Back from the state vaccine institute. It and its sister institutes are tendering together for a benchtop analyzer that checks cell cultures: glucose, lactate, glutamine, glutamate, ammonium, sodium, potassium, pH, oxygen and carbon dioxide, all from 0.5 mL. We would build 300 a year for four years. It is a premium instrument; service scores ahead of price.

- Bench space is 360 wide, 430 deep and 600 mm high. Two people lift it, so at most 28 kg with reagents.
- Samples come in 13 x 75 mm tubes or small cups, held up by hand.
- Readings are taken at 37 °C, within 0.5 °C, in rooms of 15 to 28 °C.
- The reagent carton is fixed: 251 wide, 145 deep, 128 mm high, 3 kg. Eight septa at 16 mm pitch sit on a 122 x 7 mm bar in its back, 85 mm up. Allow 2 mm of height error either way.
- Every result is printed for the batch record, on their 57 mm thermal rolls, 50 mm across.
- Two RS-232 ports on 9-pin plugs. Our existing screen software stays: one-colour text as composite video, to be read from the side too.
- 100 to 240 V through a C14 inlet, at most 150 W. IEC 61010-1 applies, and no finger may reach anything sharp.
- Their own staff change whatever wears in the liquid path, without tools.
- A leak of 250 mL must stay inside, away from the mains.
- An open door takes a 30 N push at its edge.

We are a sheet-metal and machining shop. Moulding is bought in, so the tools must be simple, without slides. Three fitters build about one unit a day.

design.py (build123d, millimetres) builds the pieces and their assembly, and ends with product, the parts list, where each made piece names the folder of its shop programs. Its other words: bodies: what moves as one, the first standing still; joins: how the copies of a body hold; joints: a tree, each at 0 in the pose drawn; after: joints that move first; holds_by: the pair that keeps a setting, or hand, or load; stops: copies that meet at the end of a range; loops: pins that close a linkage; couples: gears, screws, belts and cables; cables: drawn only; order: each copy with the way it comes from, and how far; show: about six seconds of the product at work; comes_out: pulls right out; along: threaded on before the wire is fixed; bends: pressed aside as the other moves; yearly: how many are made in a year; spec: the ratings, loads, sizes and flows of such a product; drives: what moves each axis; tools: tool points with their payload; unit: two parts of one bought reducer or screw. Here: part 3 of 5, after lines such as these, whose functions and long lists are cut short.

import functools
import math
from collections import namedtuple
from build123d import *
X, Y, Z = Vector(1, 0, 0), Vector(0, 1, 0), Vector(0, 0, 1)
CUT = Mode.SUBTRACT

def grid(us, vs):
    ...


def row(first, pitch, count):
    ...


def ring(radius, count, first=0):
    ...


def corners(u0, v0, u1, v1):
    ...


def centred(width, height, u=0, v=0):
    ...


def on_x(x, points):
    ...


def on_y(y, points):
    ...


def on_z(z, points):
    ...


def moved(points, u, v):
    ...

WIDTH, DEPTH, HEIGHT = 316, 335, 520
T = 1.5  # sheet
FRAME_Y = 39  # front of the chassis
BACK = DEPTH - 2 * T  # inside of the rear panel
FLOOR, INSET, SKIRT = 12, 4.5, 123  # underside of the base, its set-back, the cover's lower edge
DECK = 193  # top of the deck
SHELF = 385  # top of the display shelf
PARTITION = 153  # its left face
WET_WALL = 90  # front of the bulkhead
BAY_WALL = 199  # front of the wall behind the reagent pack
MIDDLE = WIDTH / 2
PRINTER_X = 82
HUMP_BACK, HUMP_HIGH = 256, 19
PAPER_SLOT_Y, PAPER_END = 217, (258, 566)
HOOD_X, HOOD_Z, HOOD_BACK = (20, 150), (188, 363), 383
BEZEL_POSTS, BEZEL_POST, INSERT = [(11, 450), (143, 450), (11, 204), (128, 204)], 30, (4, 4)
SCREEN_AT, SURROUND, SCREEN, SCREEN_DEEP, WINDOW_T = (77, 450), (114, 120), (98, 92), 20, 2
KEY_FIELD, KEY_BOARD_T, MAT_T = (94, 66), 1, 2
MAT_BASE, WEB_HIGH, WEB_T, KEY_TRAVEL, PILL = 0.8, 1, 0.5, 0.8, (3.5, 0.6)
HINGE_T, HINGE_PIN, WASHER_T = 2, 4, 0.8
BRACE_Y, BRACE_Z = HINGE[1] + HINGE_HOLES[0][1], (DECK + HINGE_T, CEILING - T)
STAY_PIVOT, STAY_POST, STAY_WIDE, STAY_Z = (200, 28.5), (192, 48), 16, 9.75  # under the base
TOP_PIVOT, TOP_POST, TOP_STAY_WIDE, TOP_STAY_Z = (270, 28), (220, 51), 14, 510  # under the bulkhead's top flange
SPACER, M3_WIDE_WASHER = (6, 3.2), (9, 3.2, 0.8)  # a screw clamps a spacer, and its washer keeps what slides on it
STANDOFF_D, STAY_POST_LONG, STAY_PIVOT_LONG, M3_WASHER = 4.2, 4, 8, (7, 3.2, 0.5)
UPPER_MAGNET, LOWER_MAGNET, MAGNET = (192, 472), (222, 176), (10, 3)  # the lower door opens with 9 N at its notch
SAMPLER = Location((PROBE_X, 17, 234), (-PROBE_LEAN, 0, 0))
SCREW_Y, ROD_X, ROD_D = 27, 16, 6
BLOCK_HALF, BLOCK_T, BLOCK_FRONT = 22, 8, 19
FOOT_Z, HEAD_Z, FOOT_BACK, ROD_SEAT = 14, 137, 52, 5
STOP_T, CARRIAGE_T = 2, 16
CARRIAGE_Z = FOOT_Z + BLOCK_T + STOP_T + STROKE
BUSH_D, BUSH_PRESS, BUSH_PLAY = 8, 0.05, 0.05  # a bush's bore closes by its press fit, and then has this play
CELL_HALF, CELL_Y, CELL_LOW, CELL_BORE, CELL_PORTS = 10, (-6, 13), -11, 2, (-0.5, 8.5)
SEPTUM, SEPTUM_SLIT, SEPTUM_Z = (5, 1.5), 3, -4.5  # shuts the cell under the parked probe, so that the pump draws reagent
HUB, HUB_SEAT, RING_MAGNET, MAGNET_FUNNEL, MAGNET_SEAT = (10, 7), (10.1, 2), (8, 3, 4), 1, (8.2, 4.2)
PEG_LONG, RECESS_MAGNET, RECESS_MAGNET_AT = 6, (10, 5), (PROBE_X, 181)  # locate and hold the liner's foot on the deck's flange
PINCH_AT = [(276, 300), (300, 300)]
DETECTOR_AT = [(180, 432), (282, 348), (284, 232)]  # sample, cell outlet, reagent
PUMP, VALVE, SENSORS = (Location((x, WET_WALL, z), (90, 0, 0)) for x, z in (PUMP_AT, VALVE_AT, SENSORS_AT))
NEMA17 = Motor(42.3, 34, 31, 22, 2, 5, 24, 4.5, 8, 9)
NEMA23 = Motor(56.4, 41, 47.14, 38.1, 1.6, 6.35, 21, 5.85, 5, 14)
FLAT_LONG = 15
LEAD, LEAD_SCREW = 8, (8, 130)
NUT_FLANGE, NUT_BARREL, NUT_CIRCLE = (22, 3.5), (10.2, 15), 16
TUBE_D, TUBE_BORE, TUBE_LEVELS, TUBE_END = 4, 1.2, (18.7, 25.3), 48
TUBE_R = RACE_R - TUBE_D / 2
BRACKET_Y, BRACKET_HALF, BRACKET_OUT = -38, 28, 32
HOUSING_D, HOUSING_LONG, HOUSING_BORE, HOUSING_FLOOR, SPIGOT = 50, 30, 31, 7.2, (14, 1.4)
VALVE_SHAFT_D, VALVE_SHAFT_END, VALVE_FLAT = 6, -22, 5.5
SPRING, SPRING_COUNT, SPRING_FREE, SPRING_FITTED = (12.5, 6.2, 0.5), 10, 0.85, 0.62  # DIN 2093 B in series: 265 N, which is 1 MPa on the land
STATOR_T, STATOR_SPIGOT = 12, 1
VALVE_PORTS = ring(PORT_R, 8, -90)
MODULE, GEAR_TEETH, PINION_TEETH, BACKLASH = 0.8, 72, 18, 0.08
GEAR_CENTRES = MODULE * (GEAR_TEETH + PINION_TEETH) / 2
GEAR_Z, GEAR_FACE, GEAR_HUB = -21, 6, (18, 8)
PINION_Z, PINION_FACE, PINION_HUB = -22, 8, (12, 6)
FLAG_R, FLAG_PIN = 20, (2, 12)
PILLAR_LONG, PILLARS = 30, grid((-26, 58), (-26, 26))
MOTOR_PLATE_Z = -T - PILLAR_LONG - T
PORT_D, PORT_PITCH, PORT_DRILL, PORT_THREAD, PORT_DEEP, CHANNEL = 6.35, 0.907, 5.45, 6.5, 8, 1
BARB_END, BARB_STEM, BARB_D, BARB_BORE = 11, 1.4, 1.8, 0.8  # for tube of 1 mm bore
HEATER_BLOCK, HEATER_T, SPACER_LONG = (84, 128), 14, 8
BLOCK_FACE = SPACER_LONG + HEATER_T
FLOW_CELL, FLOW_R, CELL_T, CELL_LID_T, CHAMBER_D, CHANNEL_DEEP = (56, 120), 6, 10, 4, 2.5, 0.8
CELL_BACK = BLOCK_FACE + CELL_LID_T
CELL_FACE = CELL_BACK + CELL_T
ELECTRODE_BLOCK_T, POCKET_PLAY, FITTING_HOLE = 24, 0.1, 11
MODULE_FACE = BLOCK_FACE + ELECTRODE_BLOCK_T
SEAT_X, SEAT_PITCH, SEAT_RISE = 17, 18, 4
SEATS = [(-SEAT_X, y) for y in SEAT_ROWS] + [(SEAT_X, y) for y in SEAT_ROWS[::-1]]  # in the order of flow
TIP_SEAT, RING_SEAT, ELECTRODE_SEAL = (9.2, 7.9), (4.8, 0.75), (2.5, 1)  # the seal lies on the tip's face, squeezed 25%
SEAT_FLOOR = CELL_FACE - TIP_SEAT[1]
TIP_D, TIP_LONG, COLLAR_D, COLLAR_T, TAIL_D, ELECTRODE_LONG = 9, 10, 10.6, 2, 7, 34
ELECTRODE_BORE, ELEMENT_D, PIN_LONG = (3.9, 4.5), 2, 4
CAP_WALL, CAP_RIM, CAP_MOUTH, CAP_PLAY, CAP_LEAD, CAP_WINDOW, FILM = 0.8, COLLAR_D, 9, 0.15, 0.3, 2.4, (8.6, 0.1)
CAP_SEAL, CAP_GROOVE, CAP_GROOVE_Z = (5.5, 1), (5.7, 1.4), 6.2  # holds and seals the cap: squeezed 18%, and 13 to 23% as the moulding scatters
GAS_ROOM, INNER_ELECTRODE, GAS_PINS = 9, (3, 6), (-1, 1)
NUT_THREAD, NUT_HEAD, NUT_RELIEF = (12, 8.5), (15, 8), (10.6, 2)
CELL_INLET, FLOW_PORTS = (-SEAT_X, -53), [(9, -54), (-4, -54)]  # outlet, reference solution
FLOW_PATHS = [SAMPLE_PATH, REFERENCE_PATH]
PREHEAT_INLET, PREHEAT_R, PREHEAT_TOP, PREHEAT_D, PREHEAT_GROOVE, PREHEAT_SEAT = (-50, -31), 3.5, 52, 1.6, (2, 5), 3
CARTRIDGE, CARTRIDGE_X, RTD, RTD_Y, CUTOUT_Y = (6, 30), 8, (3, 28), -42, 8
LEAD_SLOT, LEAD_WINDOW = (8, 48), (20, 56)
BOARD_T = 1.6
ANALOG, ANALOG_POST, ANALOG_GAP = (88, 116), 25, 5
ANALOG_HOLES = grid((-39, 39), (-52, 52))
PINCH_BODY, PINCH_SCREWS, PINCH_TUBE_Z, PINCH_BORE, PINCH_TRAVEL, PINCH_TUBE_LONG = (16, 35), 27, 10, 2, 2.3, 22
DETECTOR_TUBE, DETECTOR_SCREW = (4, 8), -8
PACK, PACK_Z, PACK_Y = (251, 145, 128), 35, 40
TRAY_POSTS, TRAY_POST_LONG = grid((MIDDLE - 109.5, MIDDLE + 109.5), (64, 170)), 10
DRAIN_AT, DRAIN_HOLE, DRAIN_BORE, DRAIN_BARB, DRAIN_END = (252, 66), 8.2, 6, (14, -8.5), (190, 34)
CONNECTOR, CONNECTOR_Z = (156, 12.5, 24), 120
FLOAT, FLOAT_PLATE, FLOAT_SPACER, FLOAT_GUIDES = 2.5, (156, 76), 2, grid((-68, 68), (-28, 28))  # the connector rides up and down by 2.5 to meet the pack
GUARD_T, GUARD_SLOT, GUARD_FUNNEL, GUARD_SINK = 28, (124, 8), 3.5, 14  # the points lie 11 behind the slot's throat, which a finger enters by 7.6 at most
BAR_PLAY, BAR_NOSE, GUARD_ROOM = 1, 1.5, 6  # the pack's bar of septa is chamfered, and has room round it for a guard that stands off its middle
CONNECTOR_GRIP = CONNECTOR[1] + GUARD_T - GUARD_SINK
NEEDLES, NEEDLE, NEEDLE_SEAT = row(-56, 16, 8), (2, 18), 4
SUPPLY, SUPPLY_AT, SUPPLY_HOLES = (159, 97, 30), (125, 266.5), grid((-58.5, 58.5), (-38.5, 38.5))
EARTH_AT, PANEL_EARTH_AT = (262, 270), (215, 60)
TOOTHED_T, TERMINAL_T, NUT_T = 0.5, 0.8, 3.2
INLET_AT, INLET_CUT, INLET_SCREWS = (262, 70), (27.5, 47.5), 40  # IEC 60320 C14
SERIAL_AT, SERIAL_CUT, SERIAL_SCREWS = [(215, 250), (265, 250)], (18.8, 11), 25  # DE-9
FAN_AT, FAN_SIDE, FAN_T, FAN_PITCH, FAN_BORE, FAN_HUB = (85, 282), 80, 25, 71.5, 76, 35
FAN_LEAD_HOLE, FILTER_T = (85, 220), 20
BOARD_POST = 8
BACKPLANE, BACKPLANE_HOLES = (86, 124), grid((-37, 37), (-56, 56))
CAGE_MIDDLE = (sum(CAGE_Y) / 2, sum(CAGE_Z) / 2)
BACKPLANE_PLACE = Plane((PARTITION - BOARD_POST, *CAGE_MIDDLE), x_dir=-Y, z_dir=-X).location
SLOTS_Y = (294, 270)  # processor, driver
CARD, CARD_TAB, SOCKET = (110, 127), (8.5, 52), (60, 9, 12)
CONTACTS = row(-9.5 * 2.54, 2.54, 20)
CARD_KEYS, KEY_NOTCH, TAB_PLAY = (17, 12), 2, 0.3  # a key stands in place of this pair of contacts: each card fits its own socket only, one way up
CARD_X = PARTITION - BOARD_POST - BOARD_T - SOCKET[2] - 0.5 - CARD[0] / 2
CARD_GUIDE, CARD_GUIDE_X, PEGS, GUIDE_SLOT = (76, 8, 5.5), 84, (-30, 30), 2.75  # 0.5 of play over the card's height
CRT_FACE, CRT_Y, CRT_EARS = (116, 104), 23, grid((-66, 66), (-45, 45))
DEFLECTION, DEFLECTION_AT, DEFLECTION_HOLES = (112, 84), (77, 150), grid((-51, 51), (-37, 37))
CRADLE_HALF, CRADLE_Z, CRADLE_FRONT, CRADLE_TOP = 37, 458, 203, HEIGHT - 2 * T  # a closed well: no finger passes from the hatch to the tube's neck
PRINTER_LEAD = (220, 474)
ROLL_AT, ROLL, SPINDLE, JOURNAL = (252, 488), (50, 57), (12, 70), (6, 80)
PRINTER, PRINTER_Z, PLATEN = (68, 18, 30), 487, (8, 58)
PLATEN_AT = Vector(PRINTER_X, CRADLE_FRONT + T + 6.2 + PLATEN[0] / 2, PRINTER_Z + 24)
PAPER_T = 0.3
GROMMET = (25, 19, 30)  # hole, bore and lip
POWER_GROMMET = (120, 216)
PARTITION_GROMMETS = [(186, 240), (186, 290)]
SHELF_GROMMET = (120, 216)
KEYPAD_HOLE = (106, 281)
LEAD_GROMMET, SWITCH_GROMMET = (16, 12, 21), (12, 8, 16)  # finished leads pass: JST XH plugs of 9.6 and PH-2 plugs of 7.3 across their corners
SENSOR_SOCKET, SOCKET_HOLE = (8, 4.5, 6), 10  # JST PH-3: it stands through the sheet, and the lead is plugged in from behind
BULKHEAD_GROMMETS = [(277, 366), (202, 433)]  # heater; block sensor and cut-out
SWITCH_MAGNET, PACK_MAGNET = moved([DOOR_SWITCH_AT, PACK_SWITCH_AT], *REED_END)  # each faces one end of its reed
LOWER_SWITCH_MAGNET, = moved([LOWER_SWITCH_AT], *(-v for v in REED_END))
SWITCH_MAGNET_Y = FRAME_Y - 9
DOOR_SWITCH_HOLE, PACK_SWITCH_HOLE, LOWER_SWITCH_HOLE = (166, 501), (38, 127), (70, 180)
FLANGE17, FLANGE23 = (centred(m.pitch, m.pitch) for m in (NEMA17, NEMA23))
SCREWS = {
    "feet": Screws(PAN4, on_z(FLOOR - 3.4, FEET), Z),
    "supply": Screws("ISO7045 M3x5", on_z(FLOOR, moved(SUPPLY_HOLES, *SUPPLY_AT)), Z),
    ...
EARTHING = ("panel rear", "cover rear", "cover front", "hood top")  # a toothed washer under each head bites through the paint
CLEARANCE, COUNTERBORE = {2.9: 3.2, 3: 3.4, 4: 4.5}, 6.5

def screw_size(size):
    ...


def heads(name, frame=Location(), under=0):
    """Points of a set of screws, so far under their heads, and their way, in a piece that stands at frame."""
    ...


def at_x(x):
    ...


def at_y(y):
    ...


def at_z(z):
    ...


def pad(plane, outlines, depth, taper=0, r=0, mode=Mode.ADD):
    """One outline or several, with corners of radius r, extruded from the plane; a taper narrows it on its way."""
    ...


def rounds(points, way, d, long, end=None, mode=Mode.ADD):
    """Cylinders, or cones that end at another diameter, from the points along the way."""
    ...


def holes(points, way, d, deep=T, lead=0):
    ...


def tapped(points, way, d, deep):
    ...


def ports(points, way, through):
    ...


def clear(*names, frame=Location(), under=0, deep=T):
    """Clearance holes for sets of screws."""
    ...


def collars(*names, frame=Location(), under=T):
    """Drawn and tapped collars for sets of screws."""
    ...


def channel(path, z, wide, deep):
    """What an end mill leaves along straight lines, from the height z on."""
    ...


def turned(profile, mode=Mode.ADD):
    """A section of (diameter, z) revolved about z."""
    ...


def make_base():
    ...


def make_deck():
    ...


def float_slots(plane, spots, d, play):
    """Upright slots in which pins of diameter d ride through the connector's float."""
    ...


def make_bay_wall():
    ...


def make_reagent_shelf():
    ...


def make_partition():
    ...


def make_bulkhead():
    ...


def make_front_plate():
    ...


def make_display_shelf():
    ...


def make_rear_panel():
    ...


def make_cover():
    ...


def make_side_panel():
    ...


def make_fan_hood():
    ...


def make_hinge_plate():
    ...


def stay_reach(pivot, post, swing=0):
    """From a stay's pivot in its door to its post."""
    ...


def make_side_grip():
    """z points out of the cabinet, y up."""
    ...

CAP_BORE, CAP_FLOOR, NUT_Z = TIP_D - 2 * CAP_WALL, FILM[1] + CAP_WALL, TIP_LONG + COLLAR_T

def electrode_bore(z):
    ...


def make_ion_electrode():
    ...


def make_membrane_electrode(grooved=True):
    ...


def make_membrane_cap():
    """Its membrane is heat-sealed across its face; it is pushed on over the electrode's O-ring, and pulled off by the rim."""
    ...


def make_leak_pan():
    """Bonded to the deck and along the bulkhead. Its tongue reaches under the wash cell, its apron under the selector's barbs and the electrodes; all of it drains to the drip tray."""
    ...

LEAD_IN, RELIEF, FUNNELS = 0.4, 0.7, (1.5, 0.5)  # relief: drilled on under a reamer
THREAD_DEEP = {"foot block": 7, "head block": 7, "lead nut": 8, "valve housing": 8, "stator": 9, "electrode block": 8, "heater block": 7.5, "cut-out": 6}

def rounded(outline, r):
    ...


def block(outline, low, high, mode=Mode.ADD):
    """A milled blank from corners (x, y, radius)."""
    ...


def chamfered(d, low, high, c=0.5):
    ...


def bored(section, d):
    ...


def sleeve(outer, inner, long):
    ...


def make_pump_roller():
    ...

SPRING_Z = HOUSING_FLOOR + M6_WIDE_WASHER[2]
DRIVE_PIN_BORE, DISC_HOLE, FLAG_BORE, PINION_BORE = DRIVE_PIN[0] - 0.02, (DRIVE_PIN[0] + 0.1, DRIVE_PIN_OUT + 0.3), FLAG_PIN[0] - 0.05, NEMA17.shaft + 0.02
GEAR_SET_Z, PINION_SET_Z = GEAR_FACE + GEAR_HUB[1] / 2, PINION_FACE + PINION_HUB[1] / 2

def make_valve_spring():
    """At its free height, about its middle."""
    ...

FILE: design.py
def teeth(count, face):
    """Involute spur teeth of 20 degrees, a tooth on +x."""
    pitch_r = MODULE * count / 2
    base_r, root_r, tip_r = pitch_r * math.cos(math.radians(20)), pitch_r - 1.25 * MODULE, pitch_r + MODULE
    involute = lambda r: math.tan(a := math.acos(min(base_r / r, 1))) - a
    half = lambda r: (math.pi * MODULE / 2 - BACKLASH) / (2 * pitch_r) + involute(pitch_r) - involute(r)
    at = lambda r, a: (r * math.cos(a), r * math.sin(a))
    start = max(base_r, root_r)
    with BuildSketch() as wheel:
        with BuildLine():
            for a in row(0, 2 * math.pi / count, count):
                for s in (-1, 1):
                    ThreePointArc(*[at(r, a + s * half(r)) for r in (start, pitch_r, tip_r)])
                    if start > root_r:
                        Line(at(root_r, a + s * half(start)), at(start, a + s * half(start)))
                Line(at(tip_r, a - half(tip_r)), at(tip_r, a + half(tip_r)))
                Line(at(root_r, a + half(start)), at(root_r, a + 2 * math.pi / count - half(start)))
        make_face()
    extrude(wheel.sketch, amount=face)


def hub_section(face, d, long):
    return [(d, face), *chamfered(d, face, face + long, 0.3)[2:]]


def make_valve_gear():
    with BuildPart() as gear:
        teeth(GEAR_TEETH, GEAR_FACE)
        turned(bored(hub_section(GEAR_FACE, *GEAR_HUB), 0))
        holes([Z * (GEAR_FACE + GEAR_HUB[1])], -Z, VALVE_SHAFT_D, GEAR_FACE + GEAR_HUB[1], LEAD_IN)
        holes([Z * GEAR_SET_Z], Y, 3, GEAR_HUB[0])
        holes([X * -FLAG_R], Z, FLAG_BORE, GEAR_FACE)
    return gear.part


def make_valve_pinion():
    with BuildPart() as pinion:
        teeth(PINION_TEETH, PINION_FACE)
        turned(bored(hub_section(PINION_FACE, *PINION_HUB), 0))
        holes([Z * (PINION_FACE + PINION_HUB[1])], -Z, PINION_BORE, PINION_FACE + PINION_HUB[1], LEAD_IN)
        holes([Z * PINION_SET_Z], Y, 3, PINION_HUB[0])
    return pinion.part


# ---------------------------------------------------------------- sensor block
HEATER_OUTLINE = rounded(centred(*HEATER_BLOCK), 3)
FLOW_OUTLINE = rounded(centred(*FLOW_CELL), FLOW_R)
POCKET_OUTLINE, POCKET_DEEP = rounded(centred(*(v + 2 * POCKET_PLAY for v in FLOW_CELL)), FLOW_R), CELL_LID_T + CELL_T + POCKET_PLAY
CARTRIDGE_HOLE, RTD_HOLE, PREHEAT_HOLE = (CARTRIDGE[0] + 0.05, CARTRIDGE[1]), (RTD[0] + 0.1, RTD[1]), (PREHEAT_D + 0.05, PREHEAT_SEAT)
HEATER_MID = SPACER_LONG + 6
CARTRIDGES = [(Vector(side * CARTRIDGE_X, -side * HEATER_BLOCK[1] / 2, HEATER_MID), Y * side) for side in (1, -1)]  # mouth and way: a heater in either end keeps all seats equally warm
RTD_AT = Vector(-HEATER_BLOCK[0] / 2, RTD_Y, HEATER_MID)
LEAD_PATH = [(0, SEAT_RISE + side * (LEAD_SLOT[1] - LEAD_SLOT[0]) / 2) for side in (-1, 1)]
PREHEAT_X, PREHEAT_Z, PREHEAT_WALL = CELL_INLET[0] - 2 * PREHEAT_R, BLOCK_FACE - PREHEAT_GROOVE[1] + PREHEAT_D / 2, 0.3
NUT_SECTION = [(NUT_THREAD[0] - 1.4, 0), (NUT_THREAD[0], 0.7), (NUT_THREAD[0], NUT_THREAD[1] - NUT_RELIEF[1]), (NUT_RELIEF[0], NUT_THREAD[1] - NUT_RELIEF[1]), (NUT_RELIEF[0], NUT_THREAD[1]),
               *chamfered(NUT_HEAD[0], NUT_THREAD[1], NUT_THREAD[1] + NUT_HEAD[1])]
NUT_BORE = TAIL_D + 0.3


def preheat_line(z, end):
    """In at the block's left edge, up, round, and down to y = end."""
    (x, y), r = PREHEAT_INLET, PREHEAT_R
    with BuildLine(at_z(z)) as line:
        Line((x, y), (PREHEAT_X - r, y))
        RadiusArc((PREHEAT_X - r, y), (PREHEAT_X, y + r), -r)
        Line((PREHEAT_X, y + r), (PREHEAT_X, PREHEAT_TOP))
        ThreePointArc((PREHEAT_X, PREHEAT_TOP), (PREHEAT_X + r, PREHEAT_TOP + r), (CELL_INLET[0], PREHEAT_TOP))
        Line((CELL_INLET[0], PREHEAT_TOP), (CELL_INLET[0], end))
    return line.line


def make_heater_block():
    with BuildPart() as heater:
        block(HEATER_OUTLINE, SPACER_LONG, BLOCK_FACE)
        channel(LEAD_PATH, SPACER_LONG, LEAD_SLOT[0], HEATER_T)
        tapped(*heads("electrode block", SENSORS, ELECTRODE_BLOCK_T), 3, THREAD_DEEP["electrode block"])
        tapped(*heads("heater block", SENSORS, T + SPACER_LONG), 3, THREAD_DEEP["heater block"])
        tapped(*heads("cut-out", SENSORS, 1.2), 3, THREAD_DEEP["cut-out"])
        for at, way in CARTRIDGES:
            holes([at], way, *CARTRIDGE_HOLE)
        holes([RTD_AT], X, *RTD_HOLE)
        with BuildSketch(at_z(BLOCK_FACE)) as groove:
            trace(preheat_line(0, CELL_INLET[1]), line_width=PREHEAT_GROOVE[0])
            with Locations(CELL_INLET):
                Circle(PREHEAT_GROOVE[0] / 2)
        extrude(groove.sketch, amount=PREHEAT_GROOVE[1], dir=-Z, mode=CUT)
    return heater.part


def make_electrode_block():
    """With the heater block it shuts the flow cell and the preheater in: metal at 37 C lies on all sides, and no screw bears on acrylic."""
    with BuildPart() as housing:
        block(HEATER_OUTLINE, BLOCK_FACE, MODULE_FACE)
        block(POCKET_OUTLINE, BLOCK_FACE, BLOCK_FACE + POCKET_DEEP, CUT)
        holes(on_z(MODULE_FACE, SEATS), -Z, NUT_THREAD[0], ELECTRODE_BLOCK_T)
        holes(on_z(MODULE_FACE, FLOW_PORTS), -Z, FITTING_HOLE, ELECTRODE_BLOCK_T)
        channel(LEAD_PATH, BLOCK_FACE, LEAD_SLOT[0], ELECTRODE_BLOCK_T)
        clear("electrode block", frame=SENSORS, deep=ELECTRODE_BLOCK_T)
    return housing.part


def make_electrode_nut():
    """Knurled, and turned by hand: each electrode comes out to the front by itself."""
    with BuildPart() as nut:
        turned(bored(NUT_SECTION, NUT_BORE))
    return nut.part


def make_preheater():
    """It lies in heat paste in its groove, and turns straight into the flow cell."""
    (x, y), r = CELL_INLET, PREHEAT_R
    with BuildPart() as tube:
        with BuildLine() as path:
            add(preheat_line(PREHEAT_Z, y + r))
            TangentArc((x, y + r, PREHEAT_Z), (x, y, PREHEAT_Z + r), tangent=-Y)
            Line((x, y, PREHEAT_Z + r), (x, y, BLOCK_FACE + PREHEAT_SEAT))
        with BuildSketch(Plane((*PREHEAT_INLET, PREHEAT_Z), z_dir=X)) as section:
            Circle(PREHEAT_D / 2)
            Circle(PREHEAT_D / 2 - PREHEAT_WALL, mode=CUT)
        sweep(section.sketch, path.wire())
    return tube.part


def make_flow_cell():
    with BuildPart() as cell:
        block(FLOW_OUTLINE, CELL_BACK, CELL_FACE)
        holes(on_z(CELL_FACE, SEATS), -Z, *TIP_SEAT, LEAD_IN)
        holes(on_z(SEAT_FLOOR, SEATS), -Z, *RING_SEAT)
        holes(on_z(CELL_BACK, SEATS), Z, CHAMBER_D, CELL_T)
        ports(on_z(CELL_FACE, FLOW_PORTS), -Z, CELL_T)
        for path in FLOW_PATHS:
            channel(path, CELL_BACK, CHANNEL, CHANNEL_DEEP)
        channel(LEAD_PATH, CELL_BACK, LEAD_SLOT[0], CELL_T)
    return cell.part


def make_flow_cell_lid():
    with BuildPart() as lid:
        block(FLOW_OUTLINE, BLOCK_FACE, CELL_BACK)
        holes(on_z(BLOCK_FACE, [CELL_INLET]), Z, *PREHEAT_HOLE)
        holes(on_z(BLOCK_FACE, [CELL_INLET]), Z, CHANNEL, CELL_LID_T)
        channel(LEAD_PATH, BLOCK_FACE, LEAD_SLOT[0], CELL_LID_T)
    return lid.part


# ---------------------------------------------------------------- reagent bay and printer
CONNECTOR_PLACE = Location((MIDDLE, BAY_WALL - T, CONNECTOR_Z), (90, 0, 0))
NEEDLE_WALL, NEEDLE_CUT = 0.4, NEEDLE[1] - 1.5
NEEDLE_HOLE, GUARD_FACE = NEEDLE[0] + 0.05, CONNECTOR[1] + GUARD_T
CONNECTOR_OUTLINE = rounded(centred(CONNECTOR[0], CONNECTOR[2]), 2)


def make_connector_plate():
    """It carries connector and guard, and slides on four spacers; it is tall, so that it does not cock when the pack's bar lifts the funnel."""
    with BuildPart() as plate:
        pad(at_z(-T), centred(*FLOAT_PLATE), T)
        float_slots(at_z(-T), FLOAT_GUIDES, SPACER[0], 0.3)
        collars("connector", frame=CONNECTOR_PLACE, under=CONNECTOR_GRIP)
    return plate.part


def make_pack_connector():
    long, thick, high = CONNECTOR
    with BuildPart() as bar:
        block(CONNECTOR_OUTLINE, 0, thick)
        holes(on_z(thick, grid(NEEDLES, [0])), -Z, NEEDLE_HOLE, NEEDLE_SEAT)
        holes(on_z(thick, grid(NEEDLES, [0])), -Z, CHANNEL, thick / 2 + 1)
        ports(on_y(high / 2, grid(NEEDLES, [thick / 2])), -Y, high / 2 + 1)
        clear("connector", frame=CONNECTOR_PLACE, deep=CONNECTOR_GRIP)
    return bar.part


def make_needle_guard():
    with BuildPart() as guard:
        block(CONNECTOR_OUTLINE, CONNECTOR[1], GUARD_FACE)
        with BuildSketch(at_z(GUARD_FACE)):
            SlotOverall(*GUARD_SLOT)
        extrude(amount=-GUARD_T, mode=CUT)
        chamfer(guard.faces().sort_by(Axis.Z)[-1].inner_wires()[0].edges(), GUARD_FUNNEL)
        clear("connector", frame=CONNECTOR_PLACE, deep=GUARD_T)
        holes(heads("connector", CONNECTOR_PLACE)[0], Z, COUNTERBORE, GUARD_SINK)
    return guard.part


def make_needle():
    with BuildPart() as needle:
        turned(bored([(NEEDLE[0], 0), (NEEDLE[0], NEEDLE[1])], NEEDLE[0] - 2 * NEEDLE_WALL))
        split(bisect_by=Plane((0, 0, NEEDLE_CUT), z_dir=(-1, 0, 1)), keep=Keep.BOTTOM)  # bevelled to pierce the septum
    return needle.part


SPINDLE_HALF = [(JOURNAL[0] - 1, -JOURNAL[1] / 2), (JOURNAL[0], 0.5 - JOURNAL[1] / 2), (JOURNAL[0], -SPINDLE[1] / 2), (SPINDLE[0] - 1, -SPINDLE[1] / 2), (SPINDLE[0], 0.5 - SPINDLE[1] / 2)]
SPINDLE_SECTION = SPINDLE_HALF + [(d, -z) for d, z in SPINDLE_HALF[::-1]]


def make_paper_spindle():
    with BuildPart() as spindle:
        turned(bored(SPINDLE_SECTION, 0))
    return spindle.part


# ---------------------------------------------------------------- circuit boards, bare
CARD_OUTLINE = [(-CARD[0] / 2, -CARD[1] / 2), (CARD[0] / 2, -CARD[1] / 2), *[(CARD[0] / 2 + out, s * CARD_TAB[1] / 2) for out, s in ((0, -1), (CARD_TAB[0], -1), (CARD_TAB[0], 1), (0, 1))],
                (CARD[0] / 2, CARD[1] / 2), (-CARD[0] / 2, CARD[1] / 2)]
BOARD_R, BOARD_HOLE = 1, 3.2


def bare_board(outline, mounts=(), thick=BOARD_T):
    with BuildPart() as board:
        pad(at_z(0), outline, thick, r=BOARD_R)
        if mounts:
            holes(on_z(0, mounts), Z, BOARD_HOLE, thick)
    return board.part


def keyed_card(key):
    with BuildPart() as card:
        add(bare_board(CARD_OUTLINE))
        channel(grid((CARD[0] / 2 + 1.5, CARD[0]), [CONTACTS[key]]), 0, KEY_NOTCH, BOARD_T)
    return card.part


def make_processor_card():
    return keyed_card(CARD_KEYS[0])


def make_driver_card():
    return keyed_card(CARD_KEYS[1])


def make_backplane():
    return bare_board(centred(*BACKPLANE), BACKPLANE_HOLES)


def make_analog_board():
    return bare_board(centred(*ANALOG), ANALOG_HOLES)


def make_keypad_board():
    return bare_board(centred(*KEY_FIELD), thick=KEY_BOARD_T)

# ---------------------------------------------------------------- bought parts
@functools.cache
def make_screw(size):
    d, long = screw_size(size)
    kind = size.split()[0]
    head, high = {"ISO7045": {3: (5.6, 2.4), 4: (8, 3.1)}, "ISO4762": {3: (5.5, 3), 4: (7, 4)}, "ISO10642": {3: (6.7, 1.86)}, "TAPPING": {2.9: (5.5, 2.4)}}[kind][d]
    shank = [(0, -long), (0.6, -long), (d, 0.8 * d - long)] if kind == "TAPPING" else [(0, -long), (0.78 * d, -long), (d, 0.12 * d - long)]
    with BuildPart() as screw:
        if kind == "ISO10642":
            turned([*shank, (d, -high), (head, 0), (0, 0)])
        else:
            turned([*shank, (d, 0), (head, 0), (head, high), (0, high)])
            fillet(screw.edges().group_by(Axis.Z)[-1], 0.3 if kind == "ISO4762" else 0.55 * high)
        with BuildSketch(at_z(0 if kind == "ISO10642" else high)):
            if kind in ("ISO4762", "ISO10642"):
                RegularPolygon(0.38 * d, 6, major_radius=False)
            else:
                Rectangle(0.9 * d, 0.22 * d)
                Rectangle(0.22 * d, 0.9 * d)
        extrude(amount=-0.55 * high, mode=CUT)
    return screw.part


def make_thumb_screw(long):
    with BuildPart() as screw:
        turned([(0, -long), (2.3, -long), (3, 0.35 - long), (3, 0), (6, 0), (6, 5), (12, 5), (12, 7.5), (0, 7.5)])
    return screw.part


def make_knurled_screw(long):
    """Its head is small, to pass the septum holder, and low, to pass the cup guide."""
    with BuildPart() as screw:
        turned([(0, -long), (2.3, -long), (3, 0.35 - long), (3, 0), *chamfered(8, 0, 4, 0.3), (0, 4)])
    return screw.part


@functools.cache
def make_set_screw(long):
    with BuildPart() as screw:
        turned([(0, -long), (2.3, -long), (3, 0.35 - long), (3, 0), (0, 0)])
        with BuildSketch():
            RegularPolygon(0.75, 6, major_radius=False)
        extrude(amount=-1.5, mode=CUT)
    return screw.part


@functools.cache
def make_pin(d, long, c=0.3):
    with BuildPart() as pin:
        turned(bored(chamfered(d, 0, long, c), 0))
    return pin.part


def make_hexagon(across, bore, long):
    with BuildPart() as nut:
        with BuildSketch():
            RegularPolygon(across / 2, 6, major_radius=False)
        extrude(amount=long)
        if bore:
            holes([Vector()], Z, bore, long)
    return nut.part


def make_post(across, long, bore, deep):
    """A hexagon post with an M3 stud."""
    with BuildPart() as post:
        add(make_hexagon(across, 0, long))
        holes([Z * long], -Z, bore, deep)
        rounds([Vector()], -Z, 3, 5)
    return post.part


def make_insert():  # as it lies in its hole; its knurl of 4.6, which melts into the boss, is left off
    with BuildPart() as insert:
        turned(bored([(INSERT[0] - 0.1, -INSERT[1]), (INSERT[0], 0)], 3))
    return insert.part


def make_clinch_nut():
    with BuildPart() as nut:
        turned(bored([(4.2, -0.9), (4.2, 0), (6.3, 0), (6.3, 1.5)], 3))
    return nut.part


def make_o_ring(bore, cord):
    with BuildPart() as seal:
        Torus((bore + cord) / 2, cord / 2)
    return seal.part


def make_septum():  # its slit closes tight
    with BuildPart() as septum:
        turned(bored([(SEPTUM[0], -SEPTUM[1] / 2), (SEPTUM[0], SEPTUM[1] / 2)], 0))
        pad(at_z(-SEPTUM[1] / 2), centred(SEPTUM_SLIT, 0.05), SEPTUM[1], mode=CUT)
    return septum.part


def make_rubber_foot():
    with BuildPart() as foot:
        turned([(4.3, 0), (20, 0), (17.3, 1 - FLOOR), (15.5, -FLOOR), (9, -FLOOR), (9, -3.4), (4.3, -3.4)])
    return foot.part


def make_bumper():
    with BuildPart() as bumper:
        turned([(0, -3), (8.4, -3), (10, 0), (0, 0)])
    return bumper.part


def make_probe_magnet():
    """Its countersink is the funnel for a new probe."""
    outer, bore, high = RING_MAGNET
    with BuildPart() as magnet:
        rounds([Vector()], Z, outer, high)
        holes([Z * high], -Z, bore, high, MAGNET_FUNNEL)
    return magnet.part


def make_grommet(hole, bore, lip):
    with BuildPart() as grommet:
        turned(bored([(lip - 1, -T - 2), (lip, -T), (hole, -T), (hole, 0), (lip, 0), (lip - 1, 2)], bore))
    return grommet.part


def make_ring_terminal():
    with BuildPart() as terminal:
        turned(bored([(8, 0), (8, TERMINAL_T)], 4.3))
        pad(at_z(0), corners(3, -2, 9, 2), TERMINAL_T)
        rounds([Vector(7, 0, 2.2)], X, 4.4, 9)
    return terminal.part


@functools.cache
def make_lock_washer(d):
    with BuildPart() as washer:
        with BuildSketch():
            Circle(d)
            Circle(d / 2 + 0.15, mode=CUT)
            with PolarLocations(d, 10):
                Rectangle(0.4 * d, 0.2 * d, mode=CUT)
        extrude(amount=TOOTHED_T)
    return washer.part


def make_fitting(plug=False):
    """1/4-28 flat-bottom fitting with a barb, or a blanking plug."""
    with BuildPart() as fitting:
        turned(bored([(5, -PORT_DEEP), (5, -6), (PORT_D, -5.5), (PORT_D, 0.3)], 0))
        with BuildSketch(at_z(0.3)):
            RegularPolygon(3.5, 6, major_radius=False)
        extrude(amount=4)
        if not plug:
            turned(bored([(4, 4), (BARB_STEM, 7), (BARB_STEM, BARB_END - 2), (BARB_D, BARB_END - 2), (BARB_BORE + 0.3, BARB_END)], 0))
            holes([Z * BARB_END], -Z, BARB_BORE, BARB_END + PORT_DEEP)
    return fitting.part


def motor_slice(motor, top, tall, relieved):
    """A length of a stepper's body; the larger one has room in its corners for screw heads."""
    with BuildPart() as body:
        pad(at_z(top - tall), centred(motor.side, motor.side), tall)
        chamfer(body.edges().filter_by(Axis.Z), 4)
        if relieved and motor is NEMA23:
            pad(at_z(top - tall), [centred(12, 12, 1.05 * x, 1.05 * y) for x, y in FLANGE23], tall, r=4, mode=CUT)
    return body.part


def make_motor_caps(motor, shaft):
    with BuildPart() as caps:
        add(motor_slice(motor, 0, motor.front, False))
        add(motor_slice(motor, motor.rear - motor.long, motor.rear, True))
        rounds([Vector()], Z, motor.pilot, motor.pilot_high)
        holes([Z * motor.pilot_high], -Z, shaft + 0.1, motor.pilot_high + motor.front - 1)
        holes(on_z(0, centred(motor.pitch, motor.pitch)), -Z, *((5.1, motor.front) if motor is NEMA23 else (3, 4.5)))
        pad(at_z(1.5 - motor.long), corners(-8, -motor.side / 2 - 5, 8, 1 - motor.side / 2), 6)  # keyed socket
        pad(at_z(2.5 - motor.long), corners(-6.6, -motor.side / 2 - 5, 6.6, -motor.side / 2 - 3), 4, mode=CUT)
    return caps.part


def make_motor_stator(motor):
    return motor_slice(motor, -motor.front, motor.long - motor.front - motor.rear, True)


def make_motor_shaft(motor):
    with BuildPart() as shaft:
        turned(bored(chamfered(motor.shaft, 1.1 - motor.front, motor.shaft_long, 0.3), 0))
        pad(at_z(motor.shaft_long - FLAT_LONG), corners(-4, motor.flat - motor.shaft / 2, 4, 4), FLAT_LONG, mode=CUT)
    return shaft.part


def make_lead_screw():
    with BuildPart() as screw:
        turned(bored(chamfered(LEAD_SCREW[0], 1.1 - NEMA17.front, LEAD_SCREW[1], 0.8), 0))
    return screw.part


def make_lead_nut():
    (flange_d, flange_t), (barrel, long) = NUT_FLANGE, NUT_BARREL
    with BuildPart() as nut:
        turned(bored([(barrel, flange_t + 1.5 - long), (barrel, 0), (flange_d, 0), (flange_d, flange_t), (barrel, flange_t), (barrel, flange_t + 1.5)], LEAD_SCREW[0] + 0.1))
        holes(on_z(0, ring(NUT_CIRCLE / 2, 4, 45)), Z, 3.5, flange_t)
    return nut.part


def make_thumb_nut():
    with BuildPart() as nut:
        turned(bored([(8, 0), (8, 5.2), (16, 5.2), (16, 9.2)], 4))
    return nut.part


def make_drain_elbow():
    """z = 0 is its flange, under the deck."""
    long, z = DRAIN_BARB
    with BuildPart() as elbow:
        turned([(0, z - 3.5), (8, z - 3.5), (8, -2), (16, -2), (16, 0), (8, 0), (8, T), (DRAIN_BORE, T), (DRAIN_BORE, z - 2), (0, z - 2)])
        rounds([Vector(0, 3, z)], Y, 5, long - 3)
        holes([Z * z], Y, 3.6, long)
    return elbow.part


def make_pump_tube():
    """It lies on the race, drawn round; under a roller it is shut."""
    with BuildPart() as tube:
        with BuildLine() as path:
            Line((-TUBE_R, -TUBE_END), (-TUBE_R, 0))
            ThreePointArc((-TUBE_R, 0), (0, TUBE_R), (TUBE_R, 0))
            Line((TUBE_R, 0), (TUBE_R, -TUBE_END))
        with BuildSketch(Plane((-TUBE_R, -TUBE_END, 0), z_dir=Y)) as section:
            Circle(TUBE_D / 2)
            Circle(TUBE_BORE / 2, mode=CUT)
        sweep(section.sketch, path.wire())
        for x in (-TUBE_R, TUBE_R):
            rounds([Vector(x, BRACKET_Y - T, 0)], -Y, 6.2, 4)
            holes([Vector(x, BRACKET_Y - T, 0)], -Y, TUBE_BORE, 4)
    return tube.part


def sensor_socket(x=0):
    """On a sensor's back; a notch in its wall keys the plug."""
    long, wide, high = SENSOR_SOCKET
    pad(at_z(0), centred(long, wide, x), -high)
    pad(at_z(-high), centred(long - 1.2, wide - 1.2, x), high - 1, mode=CUT)
    pad(at_z(-high), centred(3, wide / 2, x, wide / 2), high - 2, mode=CUT)


def make_optical_switch():
    with BuildPart() as switch:
        pad(at_z(0), centred(25, 6), 2, r=2)
        pad(at_z(0), centred(12, 6), 8)
        pad(at_z(2), centred(5, 6), 6, mode=CUT)
        holes(on_z(0, grid((-9.5, 9.5), [0])), Z, 3.2, 2)
        sensor_socket()
    return switch.part


def make_reed_switch():
    with BuildPart() as switch:
        pad(at_z(0), corners(-11, -4, 11, 10), 2, r=1)
        pad(at_z(0), corners(-11, 4, 11, 10), 6, r=1)
        holes([Vector()], Z, 3.2, 2)
    return switch.part


def make_air_detector():
    x, z = DETECTOR_TUBE
    with BuildPart() as detector:
        pad(at_z(0), corners(-13, -6, 11, 6), 2, r=2)
        pad(at_z(0), corners(-3, -6, 11, 6), 12, r=2)
        holes(on_y(-6, [(x, z)]), Y, 2.8, 12)
        pad(at_z(z), centred(1.8, 12, x, 0), 4, mode=CUT)
        holes([X * DETECTOR_SCREW], Z, 3.2, 2)
        sensor_socket(x)
    return detector.part


def make_pinch_body():
    d, long = PINCH_BODY
    with BuildPart() as valve:
        pad(at_z(0), centred(18, PINCH_SCREWS + 8), 2, r=4)
        turned(bored([(d - 1, -long), (d, 0.5 - long), (d, 0), (13, 2), (13, 16), (12, 17)], 0))
        holes([Z * -12], Z, 5.1, 12 + PINCH_TUBE_Z)
        holes(on_y(-8, [(0, PINCH_TUBE_Z)]), Y, TUBE_D, 16)
        holes(on_z(0, grid([0], (-PINCH_SCREWS / 2, PINCH_SCREWS / 2))), Z, 3.2, 2)
    return valve.part


def make_cut_out():
    with BuildPart() as cut_out:
        pad(at_z(0), corners(-4, -5, 14, 5), 1.2)
        pad(at_z(0), corners(4, -5, 14, 5), 4.6)
        holes([Vector()], Z, 3.4, 1.2)
    return cut_out.part


def make_element(potted_from=CAP_FLOOR, pins=(0,)):
    """The sensing stem of an electrode, with its contact pins and the potting round both ends."""
    end = ELECTRODE_LONG - 1
    with BuildPart() as element:
        rounds([Z * FILM[1]], Z, ELEMENT_D, end - FILM[1])
        for z in (potted_from, end - 4):
            rounds([Z * z], Z, electrode_bore(z) - 0.05, 4)
        rounds(on_z(end, grid([0], pins)), Z, 1, PIN_LONG + 1)
    return element.part


def make_electrolyte():
    """It joins the inner electrode to the stem's face, behind the membrane."""
    d, low = INNER_ELECTRODE[0], GAS_ROOM - INNER_ELECTRODE[1]
    with BuildPart() as gel:
        turned([(ELEMENT_D, FILM[1]), (CAP_WINDOW, FILM[1]), (CAP_WINDOW, CAP_FLOOR), (ELECTRODE_BORE[0], CAP_FLOOR), (electrode_bore(GAS_ROOM), GAS_ROOM), (d, GAS_ROOM), (d, low), (ELEMENT_D, low)])
    return gel.part


def make_power_supply():
    long, wide, high = SUPPLY
    edge = long / 2 - 17
    with BuildPart() as supply:
        pad(at_z(0), corners(-long / 2, -wide / 2, edge, wide / 2), high)
        pad(at_z(0), centred(long, wide), 1.5)
        pad(at_z(0), corners(edge, -46, edge + 15, 22), 17)
        pad(at_z(0), [centred(15, 1.5, edge + 7.5, y) for y in row(-45.25, 9.5, 8)], 25)
        rounds(on_z(17, grid([edge + 8], row(-40.5, 9.5, 7))), Z, 6.5, 2.5)
        pad(at_z(high), [centred(4, 70, x, 0) for x in row(-68, 8, 16)], -1, mode=CUT)
        holes(on_z(0, SUPPLY_HOLES), Z, 3, 4.5)
    return supply.part


def make_mains_inlet():
    with BuildPart() as inlet:
        pad(at_z(0), [(-15.5, -26), (15.5, -26), (26, 0), (15.5, 26), (-15.5, 26), (-26, 0)], 3, r=3)
        pad(at_z(0), centred(INLET_CUT[0] - 0.5, INLET_CUT[1] - 0.5), -34, r=2)
        pad(at_z(3), [(-12.3, -21.8), (12.3, -21.8), (12.3, -10.2), (7.3, -5.2), (-7.3, -5.2), (-12.3, -10.2)], -16.5, mode=CUT)
        pad(at_z(-14), [centred(2, 4, *at) for at in ((-7, -15.5), (7, -15.5), (0, -11.5))], 15)
        pad(at_z(-34), [centred(0.8, 4.8, *at) for at in ((-7, 12), (7, 12), (0, -14))], -8)
        pad(at_z(3), centred(24, 7, 0, 0.3), -1, mode=CUT)  # fuse drawer
        pad(at_z(3), centred(19, 13, 0, 14), -5, mode=CUT)
        ears = on_z(3, grid((-INLET_SCREWS / 2, INLET_SCREWS / 2), [0]))
        holes(ears, -Z, 3.4, 3, 1.66)
    return inlet.part


def make_mains_rocker():
    with BuildPart() as rocker:
        pad(at_y(20.4), [(-9.4, -2), (9.4, -2), (9.4, 6.5), (0, 4), (-9.4, 3.6)], 12.8)
    return rocker.part


def make_serial_port():
    with BuildPart() as port:
        pad(at_z(0), centred(31, 12.5), -1, r=1)
        pad(at_z(-7), [(-8.2, -4.2), (8.2, -4.2), (9.1, 4.2), (-9.1, 4.2)], 13, r=2)
        pad(at_z(1), [(-7.6, -3.6), (7.6, -3.6), (8.6, 3.6), (-8.6, 3.6)], 5, r=1.6, mode=CUT)
        rounds(on_z(1, grid(row(-5.5, 2.75, 5), [1.4]) + grid(row(-4.1, 2.75, 4), [-1.4])), Z, 1, 4.5)
        nuts = on_z(0, grid((-SERIAL_SCREWS / 2, SERIAL_SCREWS / 2), [0]))
        rounds(nuts, -Z, 5, 4)
        holes(nuts, -Z, 3, 4)
    return port.part


def make_fan_frame():
    posts = on_z(0, centred(FAN_PITCH, FAN_PITCH))
    with BuildPart() as frame:
        for z in (0, FAN_T - 4):
            pad(at_z(z), centred(FAN_SIDE, FAN_SIDE), 4, r=3.5)
        rounds([Vector()], Z, FAN_SIDE - 0.4, FAN_T)
        rounds(posts, Z, 7.5, FAN_T)
        holes([Vector()], Z, FAN_BORE, FAN_T)
        holes(posts, Z, 4.3, FAN_T)
        rounds([Vector()], Z, FAN_HUB, 3)
        pad(at_z(0), [centred(FAN_BORE + 2, 4), centred(4, FAN_BORE + 2)], 3)
        rounds([Vector()], Z, 8, 14)  # bearing tube
    return frame.part


def make_fan_rotor():
    low, high = 3.5, FAN_T - 0.5
    with BuildPart() as blade:
        for r, lean in ((FAN_HUB / 2 - 2.5, 55), (FAN_BORE / 2 - 5, 36)):
            c, s = math.cos(math.radians(lean)), math.sin(math.radians(lean))
            with BuildSketch(Plane((r, 0, (low + high) / 2), (0, c, s), (1, 0, 0))):
                Rectangle((high - low - 3) / s, 1.2)
        loft()
    with BuildPart() as rotor:
        turned([(8.1, low), (FAN_HUB, low), (FAN_HUB, high - 1), (FAN_HUB - 2, high), (0, high), (0, 14.1), (8.1, 14.1)])
        with PolarLocations(0, 7):
            add(blade.part)
    return rotor.part


def make_filter_mat():
    with BuildPart() as mat:
        pad(at_y(HOOD_BACK - T), corners(HOOD_X[0] + T, HOOD_Z[0] + T, HOOD_X[1] - T, HOOD_Z[1] - T), FILTER_T)
        chamfer(mat.faces().sort_by(Axis.Y)[-1].edges(), 1.5)
    return mat.part


def make_picture_tube():
    """z points out of the screen, from the middle of its face."""
    with BuildPart() as tube:
        pad(at_z(-26), centred(CRT_FACE[0] - 1.6, CRT_FACE[1] - 1.6), 26, r=14)
        fillet(tube.faces().sort_by(Axis.Z)[-1].edges(), 5)
        for z, wide, high, r in ((-26, CRT_FACE[0] - 1.6, CRT_FACE[1] - 1.6, 14), (-50, 92, 82, 24), (-80, 44, 42, 19), (-100, 22, 22, 10.5)):
            with BuildSketch(at_z(z)):
                RectangleRounded(wide, high, r)
        loft(ruled=True)
        rounds([Z * -99], -Z, 20, 61)
        rounds([Z * -160], -Z, 10, 6)  # its pins
    return tube.part


def make_tube_band():
    ears = CRT_Y - FRAME_Y - T
    with BuildPart() as band:
        pad(at_z(-25), centred(*CRT_FACE), 16, r=14.8)
        pad(at_z(ears), [corners(min(x + 4, x - 4, 0.7 * x), y - 5, max(x + 4, x - 4, 0.7 * x), y + 5) for x, y in CRT_EARS], -T)
        pad(at_z(-25), centred(CRT_FACE[0] - 1.6, CRT_FACE[1] - 1.6), 16, r=14, mode=CUT)
        holes(on_z(ears, CRT_EARS), -Z, 3.6)
    return band.part


def make_yoke():
    with BuildPart() as yoke:
        turned([(20, -132), (27, -132), (27, -126), (40, -126), (40, -106), (54, -92), (54, -88), (40, -88), (24, -101), (20, -101)])
    return yoke.part


def make_neck_board():
    with BuildPart() as board:
        rounds([Z * -160], -Z, 22, 8)
        holes([Z * -160], -Z, 10, 6)
        pad(at_z(-168), centred(34, 34), -BOARD_T, r=3)
    return board.part


def make_flyback():
    with BuildPart() as flyback:
        rounds(on_z(0, [(36, 16)]), Z, 22, 30)
        pad(at_z(0), corners(30, -8, 42, 16), 34, r=1)
        pad(at_z(0), [centred(20, 7, -6, -24), centred(7, 16, 12, 22)], 4)
    return flyback.part


def make_capacitors():
    with BuildPart() as cans:
        rounds(on_z(0, [(-40, 22), (-26, 26), (-40, 6)]), Z, 11, 18)
        rounds(on_z(0, [(-38, -14), (-26, -8), (16, -26), (-10, 28)]), Z, 7, 11)
    return cans.part


def make_printer_frame():
    wide, deep, high = PRINTER
    with BuildPart() as frame:
        pad(at_z(0), corners(-wide / 2, 0, wide / 2, deep), high)
        pad(at_z(18), corners(-PLATEN[1] / 2 - 0.2, 6.2 - PAPER_T, PLATEN[1] / 2 + 0.2, deep), high, mode=CUT)
        pad(at_z(0), corners(-PLATEN[1] / 2, 12, 12, deep), 15, mode=CUT)  # the motor stands beside this
        holes(on_x(-wide / 2, [(6.2 + PLATEN[0] / 2, 24)]), X, 3.1, wide)
        holes(on_y(0, grid((-24, 24), [8])), Y, 3, 5)
    return frame.part


def make_platen():
    with BuildPart() as platen:
        turned(bored([(3, -33), (3, -PLATEN[1] / 2), (PLATEN[0], -PLATEN[1] / 2), (PLATEN[0], PLATEN[1] / 2), (3, PLATEN[1] / 2), (3, 33)], 0))
    return platen.part


def make_paper_web():
    """From under the roll and up its front, round the platen and out of the lid, so that the coated outside meets the head; x = 0 is its middle."""
    y, z, r = PLATEN_AT.Y, PLATEN_AT.Z, (PLATEN[0] + PAPER_T) / 2
    roll_front = ROLL_AT[0] - (ROLL[0] + PAPER_T) / 2
    with BuildPart() as web:
        with BuildSketch(at_x(0)) as side:
            with BuildLine():
                FilletPolyline((roll_front, ROLL_AT[1]), (roll_front, z - r), (y, z - r), radius=r)
                RadiusArc((y, z - r), (y - r, z), r)
                Spline((y - r, z), (PAPER_SLOT_Y, HEIGHT + HUMP_HIGH), PAPER_END, tangents=((0, 1), (1, 0.3)))
            trace(line_width=PAPER_T)
            with Locations(ROLL_AT):  # the roll's last turn
                Circle(ROLL[0] / 2 + PAPER_T)
                Circle(ROLL[0] / 2, mode=CUT)
        extrude(side.sketch, amount=ROLL[1] / 2, both=True)
    return web.part


def make_reagent_pack():
    """y = 0 is the face with the septa, z = 0 the underside."""
    wide, deep, high = PACK
    with BuildPart() as pack:
        pad(at_z(0), corners(-wide / 2, -deep, wide / 2, 0), high, r=4)
        pad(at_y(-deep), centred(90, 28, 0, high / 2), -4, r=10, mode=CUT)  # hand hold: the fingers hook up behind the carton's wall
        pad(at_y(4 - deep), centred(90, 52, 0, high / 2 + 12), -22, r=10, mode=CUT)
        with BuildSketch(at_y(0)):  # room for the needle guard, round the bar of septa
            with Locations((0, CONNECTOR_Z - PACK_Z + BAR_PLAY / 2)):  # the guard lies on the bar
                Rectangle(CONNECTOR[0] + 2 * GUARD_ROOM, CONNECTOR[2] + 2 * GUARD_ROOM)
                SlotOverall(GUARD_SLOT[0] - 2 * BAR_PLAY, GUARD_SLOT[1] - BAR_PLAY, mode=CUT)
        extrude(amount=GUARD_T + 1, mode=CUT)
        chamfer(pack.faces().group_by(Axis.Y)[-1].sort_by(SortBy.AREA)[0].edges(), BAR_NOSE)
        holes(on_y(0, grid(NEEDLES, [CONNECTOR_Z - PACK_Z])), -Y, NEEDLE[0] + 0.1, NEEDLE[1], 0.4)  # the septa close on the needles
        holes(on_y(0, moved([PACK_MAGNET], -MIDDLE, -PACK_Z)), -Y, MAGNET[0] + 0.1, MAGNET[1])
    return pack.part


def make_card_guide():
    long, wide, high = CARD_GUIDE
    with BuildPart() as guide:
        pad(at_z(0), centred(long, wide), high)
        pad(at_z(high), centred(long, BOARD_T + 0.3), -GUIDE_SLOT, mode=CUT)
        rounds(on_z(0, grid(PEGS, [0])), -Z, 3.9, T)
        rounds(on_z(-T, grid(PEGS, [0])), -Z, 4.7, 2, 3.2)  # barbs
        pad(at_z(0), [centred(1.2, 5, x, 0) for x in PEGS], -T - 2, mode=CUT)
    return guide.part


def make_card_socket(key):
    long, wide, high = SOCKET
    with BuildPart() as socket:
        pad(at_z(0), centred(wide, long), high)
        pad(at_z(high), centred(BOARD_T, CARD_TAB[1] + TAB_PLAY), 0.5 - CARD_TAB[0], mode=CUT)
        pad(at_z(high - 1), centred(BOARD_T, KEY_NOTCH - TAB_PLAY, 0, CONTACTS[key]), 1.5 - CARD_TAB[0])
    return socket.part


def make_membrane_key(side):
    with BuildPart() as key:
        pad(at_z(0), centred(side, side), 1, r=1.5)
        pad(at_z(1), centred(side - 3, side - 3), 1.2, 20, 1.5)
    return key.part


def make_lamp():
    with BuildPart() as lamp:
        turned([(0, 0), (5.8, 0), (5.8, 1), (5, 1), (5, 3.4), (3.6, 3.8), (0, 3.8)])
    return lamp.part


# ---------------------------------------------------------------- where things stand
def facing(point, way, x=None):
    return Plane(point, x_dir=x, z_dir=way).location


def front(x, y, z):
    """A piece whose own z points to the front."""
    return Location((x, y, z), (90, 0, 0))


def seats(name, lift=0):
    screws = SCREWS[name]
    return [screws.frame * facing(p - screws.way * lift, -screws.way) for p in screws.points]


def screw_places(size):
    return [frame for name, s in SCREWS.items() if s.size == size for frame in seats(name, TOOTHED_T * (name in EARTHING))]


HERE = Location()
SCREEN_PLACE, CRT = front(SCREEN_AT[0], 0, SCREEN_AT[1]), front(SCREEN_AT[0], CRT_Y, SCREEN_AT[1])
PROBE_MOTOR = SAMPLER * Location((0, SCREW_Y, HEAD_Z + BLOCK_T), (180, 0, 0))
PUMP_MOTOR = PUMP * Location((0, 0, -T))
VALVE_MOTOR = VALVE * Location((GEAR_CENTRES, 0, MOTOR_PLATE_Z), (0, 0, 180))
PINION = VALVE * Location((GEAR_CENTRES, 0, PINION_Z), (0, 0, 180 / PINION_TEETH))
GEAR = VALVE * Location((0, 0, GEAR_Z))
PINCHES = [front(x, WET_WALL, z) for x, z in PINCH_AT]
DETECTORS = [front(x, WET_WALL, z) for x, z in DETECTOR_AT]
ELECTRODES = [SENSORS * Location((x, y, SEAT_FLOOR)) for x, y in SEATS]
GAS, GLASS, IONOPHORE, ENZYME, (COUNTER, REFERENCE) = ELECTRODES[:2], ELECTRODES[2:4], ELECTRODES[4:6], ELECTRODES[6:10], ELECTRODES[10:]
ANALOG_PLACE = SENSORS * Location((0, 0, -ANALOG_POST - BOARD_T))
CARDS = [front(CARD_X, y + BOARD_T / 2, CAGE_MIDDLE[1]) for y in SLOTS_Y]
DEFLECTION_PLACE = Location((*DEFLECTION_AT, SHELF - T + BOARD_POST))
FAN = facing((FAN_AT[0], BACK + T, FAN_AT[1]), Y, -X)
INLET = facing((INLET_AT[0], BACK + T, INLET_AT[1]), Y, -X)
EARTH_STUDS = [Location((*EARTH_AT, FLOOR)), facing((PANEL_EARTH_AT[0], BACK + T, PANEL_EARTH_AT[1]), -Y, -Z)]
FIRST_NUT = T + TERMINAL_T + TOOTHED_T
SECOND_LUG = FIRST_NUT + NUT_T  # the inlet's earth lies lowest, on masked steel, under a nut of its own
EARTH_TERMINALS = [*(EARTH_STUDS[0] * Location((0, 0, z), (0, 0, turn)) for z, turn in ((T, 270), (SECOND_LUG, 180), (SECOND_LUG + TERMINAL_T, 90))), EARTH_STUDS[1] * Location((0, 0, T))]
EARTH_WASHERS = [EARTH_STUDS[stud] * Location((0, 0, z)) for stud, z in ((0, T + TERMINAL_T), (0, SECOND_LUG + 2 * TERMINAL_T), (1, T + TERMINAL_T))]
EARTH_NUTS = [EARTH_STUDS[stud] * Location((0, 0, z)) for stud, z in ((0, FIRST_NUT), (0, SECOND_LUG + 2 * TERMINAL_T + TOOTHED_T), (1, FIRST_NUT))]
STAY, TOP_STAY = facing((*STAY_PIVOT, STAY_Z), Z, stay_reach(STAY_PIVOT, STAY_POST)), facing((*TOP_PIVOT, TOP_STAY_Z), Z, stay_reach(TOP_PIVOT, TOP_POST))
ROLL_PLACE = facing((PRINTER_X, *ROLL_AT), X)
STATOR_FACE = HOUSING_LONG + STATOR_T
VALVE_SPRINGS = [VALVE * Location((0, 0, SPRING_Z + (k + 0.5) * SPRING_FITTED), (180 * (k % 2), 0, 0)) for k in range(SPRING_COUNT)]
BRACES = [facing((WIDTH - 2 * T, BRACE_Y, z), up, X) for z, up in zip(BRACE_Z, (Z, -Z))]
SOCKETS = [BACKPLANE_PLACE * Location((CAGE_MIDDLE[0] - y, 0, BOARD_T)) for y in SLOTS_Y]
DOOR_MAGNETS = [front(x, y, z) for y, spots in ((FRAME_Y, (UPPER_MAGNET, LOWER_MAGNET)), (SWITCH_MAGNET_Y, (SWITCH_MAGNET, LOWER_SWITCH_MAGNET))) for x, z in spots]
USED_PORTS = 6  # five reagents and air; the other two are plugged
PACK_FITTINGS = [CONNECTOR_PLACE * facing((x, CONNECTOR[2] / 2, CONNECTOR[1] / 2), Y) for x in NEEDLES]
WASH_FITTINGS = [SAMPLER * facing((0, CELL_Y[1], z), Y, X) for z in CELL_PORTS]
VALVE_FITTINGS = [VALVE * Location((x, y, STATOR_FACE), (0, 0, 0)) for x, y in [(0, 0), *VALVE_PORTS]]
FLOW_FITTINGS = [SENSORS * Location((x, y, CELL_FACE)) for x, y in FLOW_PORTS]
GROMMETS = [Location((*POWER_GROMMET, DECK)), *(facing((PARTITION + T, y, z), X) for y, z in PARTITION_GROMMETS), Location((*SHELF_GROMMET, SHELF)), front(KEYPAD_HOLE[0], FRAME_Y, KEYPAD_HOLE[1])]
LEAD_GROMMETS = [*(front(x, WET_WALL, z) for x, z in BULKHEAD_GROMMETS), front(FAN_LEAD_HOLE[0], BACK, FAN_LEAD_HOLE[1]), facing((PRINTER_X + CRADLE_HALF, *PRINTER_LEAD), X)]
SWITCH_GROMMETS = [front(x, y, z) for y, (x, z) in ((BAY_WALL, PACK_SWITCH_HOLE), (BAY_WALL, LOWER_SWITCH_HOLE), (FRAME_Y, LOWER_SWITCH_HOLE), (FRAME_Y, DOOR_SWITCH_HOLE))]

if __name__ == "__main__":
    screw = {size: make_screw(size) for size in {s.size for name, s in SCREWS.items() if name not in ("liner", "stator", "wash cell")}}
    hinge_plate, roller, needle, fitting, pump_tube = make_hinge_plate(), make_pump_roller(), make_needle(), make_fitting(), make_pump_tube()
    ion, membrane, cap, element = make_ion_electrode(), make_membrane_electrode(), make_membrane_cap(), make_element()
    gas_stem, inner_electrode, electrolyte = make_element(GAS_ROOM, GAS_PINS), sleeve(INNER_ELECTRODE[0], ELEMENT_D, INNER_ELECTRODE[1]), make_electrolyte()
    film, electrode_nut, pill, disc_spring, grip = sleeve(FILM[0], 0, FILM[1]), make_electrode_nut(), sleeve(PILL[0], 0, PILL[1]), make_valve_spring(), make_side_grip()
    foot, bumper, guide, port, clinch = make_rubber_foot(), make_bumper(), make_card_guide(), make_serial_port(), make_clinch_nut()
    grommet, lead_grommet, terminal, plug = make_grommet(*GROMMET), make_grommet(*LEAD_GROMMET), make_ring_terminal(), make_fitting(plug=True)
    opto, reed, detector, pinch_body, pinch_tube = make_optical_switch(), make_reed_switch(), make_air_detector(), make_pinch_body(), sleeve(TUBE_D, PINCH_BORE, PINCH_TUBE_LONG)
    short_post, long_post, pillar = sleeve(STANDOFF_D, 3, BOARD_POST), sleeve(STANDOFF_D, 3, ANALOG_POST), make_hexagon(5.5, 3, PILLAR_LONG)
    rod_bush, stop_washer, stop_buffer = sleeve(BUSH_D + BUSH_PRESS, ROD_D + BUSH_PRESS + BUSH_PLAY, CARRIAGE_T), sleeve(10, ROD_D - 0.2, STOP_T), sleeve(9.5, ROD_D - 0.2, HEAD_Z - CARRIAGE_Z - CARRIAGE_T)
    block_spacer, shield_spacer, thrust_washer, seal = sleeve(6, 3.2, SPACER_LONG), sleeve(6, 3.2, ANALOG_GAP), sleeve(9, 4.3, WASHER_T), make_o_ring(*ELECTRODE_SEAL)
    stator17, insert, bezel_post, switch_grommet = make_motor_stator(NEMA17), make_insert(), make_post(5.5, BEZEL_POST, 3, 8), make_grommet(*SWITCH_GROMMET)
    jack_post, earth_nut, washer, wide_washer = make_post(4.75, 4.8, 2.85, 4), make_hexagon(7, 4, NUT_T), sleeve(*M3_WASHER), sleeve(*M3_WIDE_WASHER)
    tray_post, thumb_nut, peg, float_spacer = sleeve(STANDOFF_D, 3, TRAY_POST_LONG), make_thumb_nut(), sleeve(STANDOFF_D, 3, PEG_LONG), sleeve(*SPACER, FLOAT_SPACER)
    ion_stem, cap_seal, cartridge = make_element(GAS_ROOM), make_o_ring(*CAP_SEAL), make_pin(*CARTRIDGE)
    assembly = Compound(children=[
        HERE * make_base(),  # Base-1
        HERE * make_deck(),  # Deck-1
        HERE * make_leak_pan(),  # Leak pan-1
        Location((*DRAIN_AT, DECK - T)) * make_drain_elbow(),  # Drain elbow-1
        HERE * make_bay_wall(),  # Bay wall-1
        HERE * make_reagent_shelf(),  # Reagent shelf-1
        HERE * make_partition(),  # Partition-1
        HERE * make_bulkhead(),  # Bulkhead-1
        HERE * make_front_plate(),  # Front plate-1
        HERE * make_display_shelf(),  # Display shelf-1
        HERE * make_rear_panel(),  # Rear panel-1
        HERE * make_cover(),  # Cover-1
        HERE * make_side_panel(),  # Side panel-1
        HERE * make_fan_hood(),  # Fan hood-1
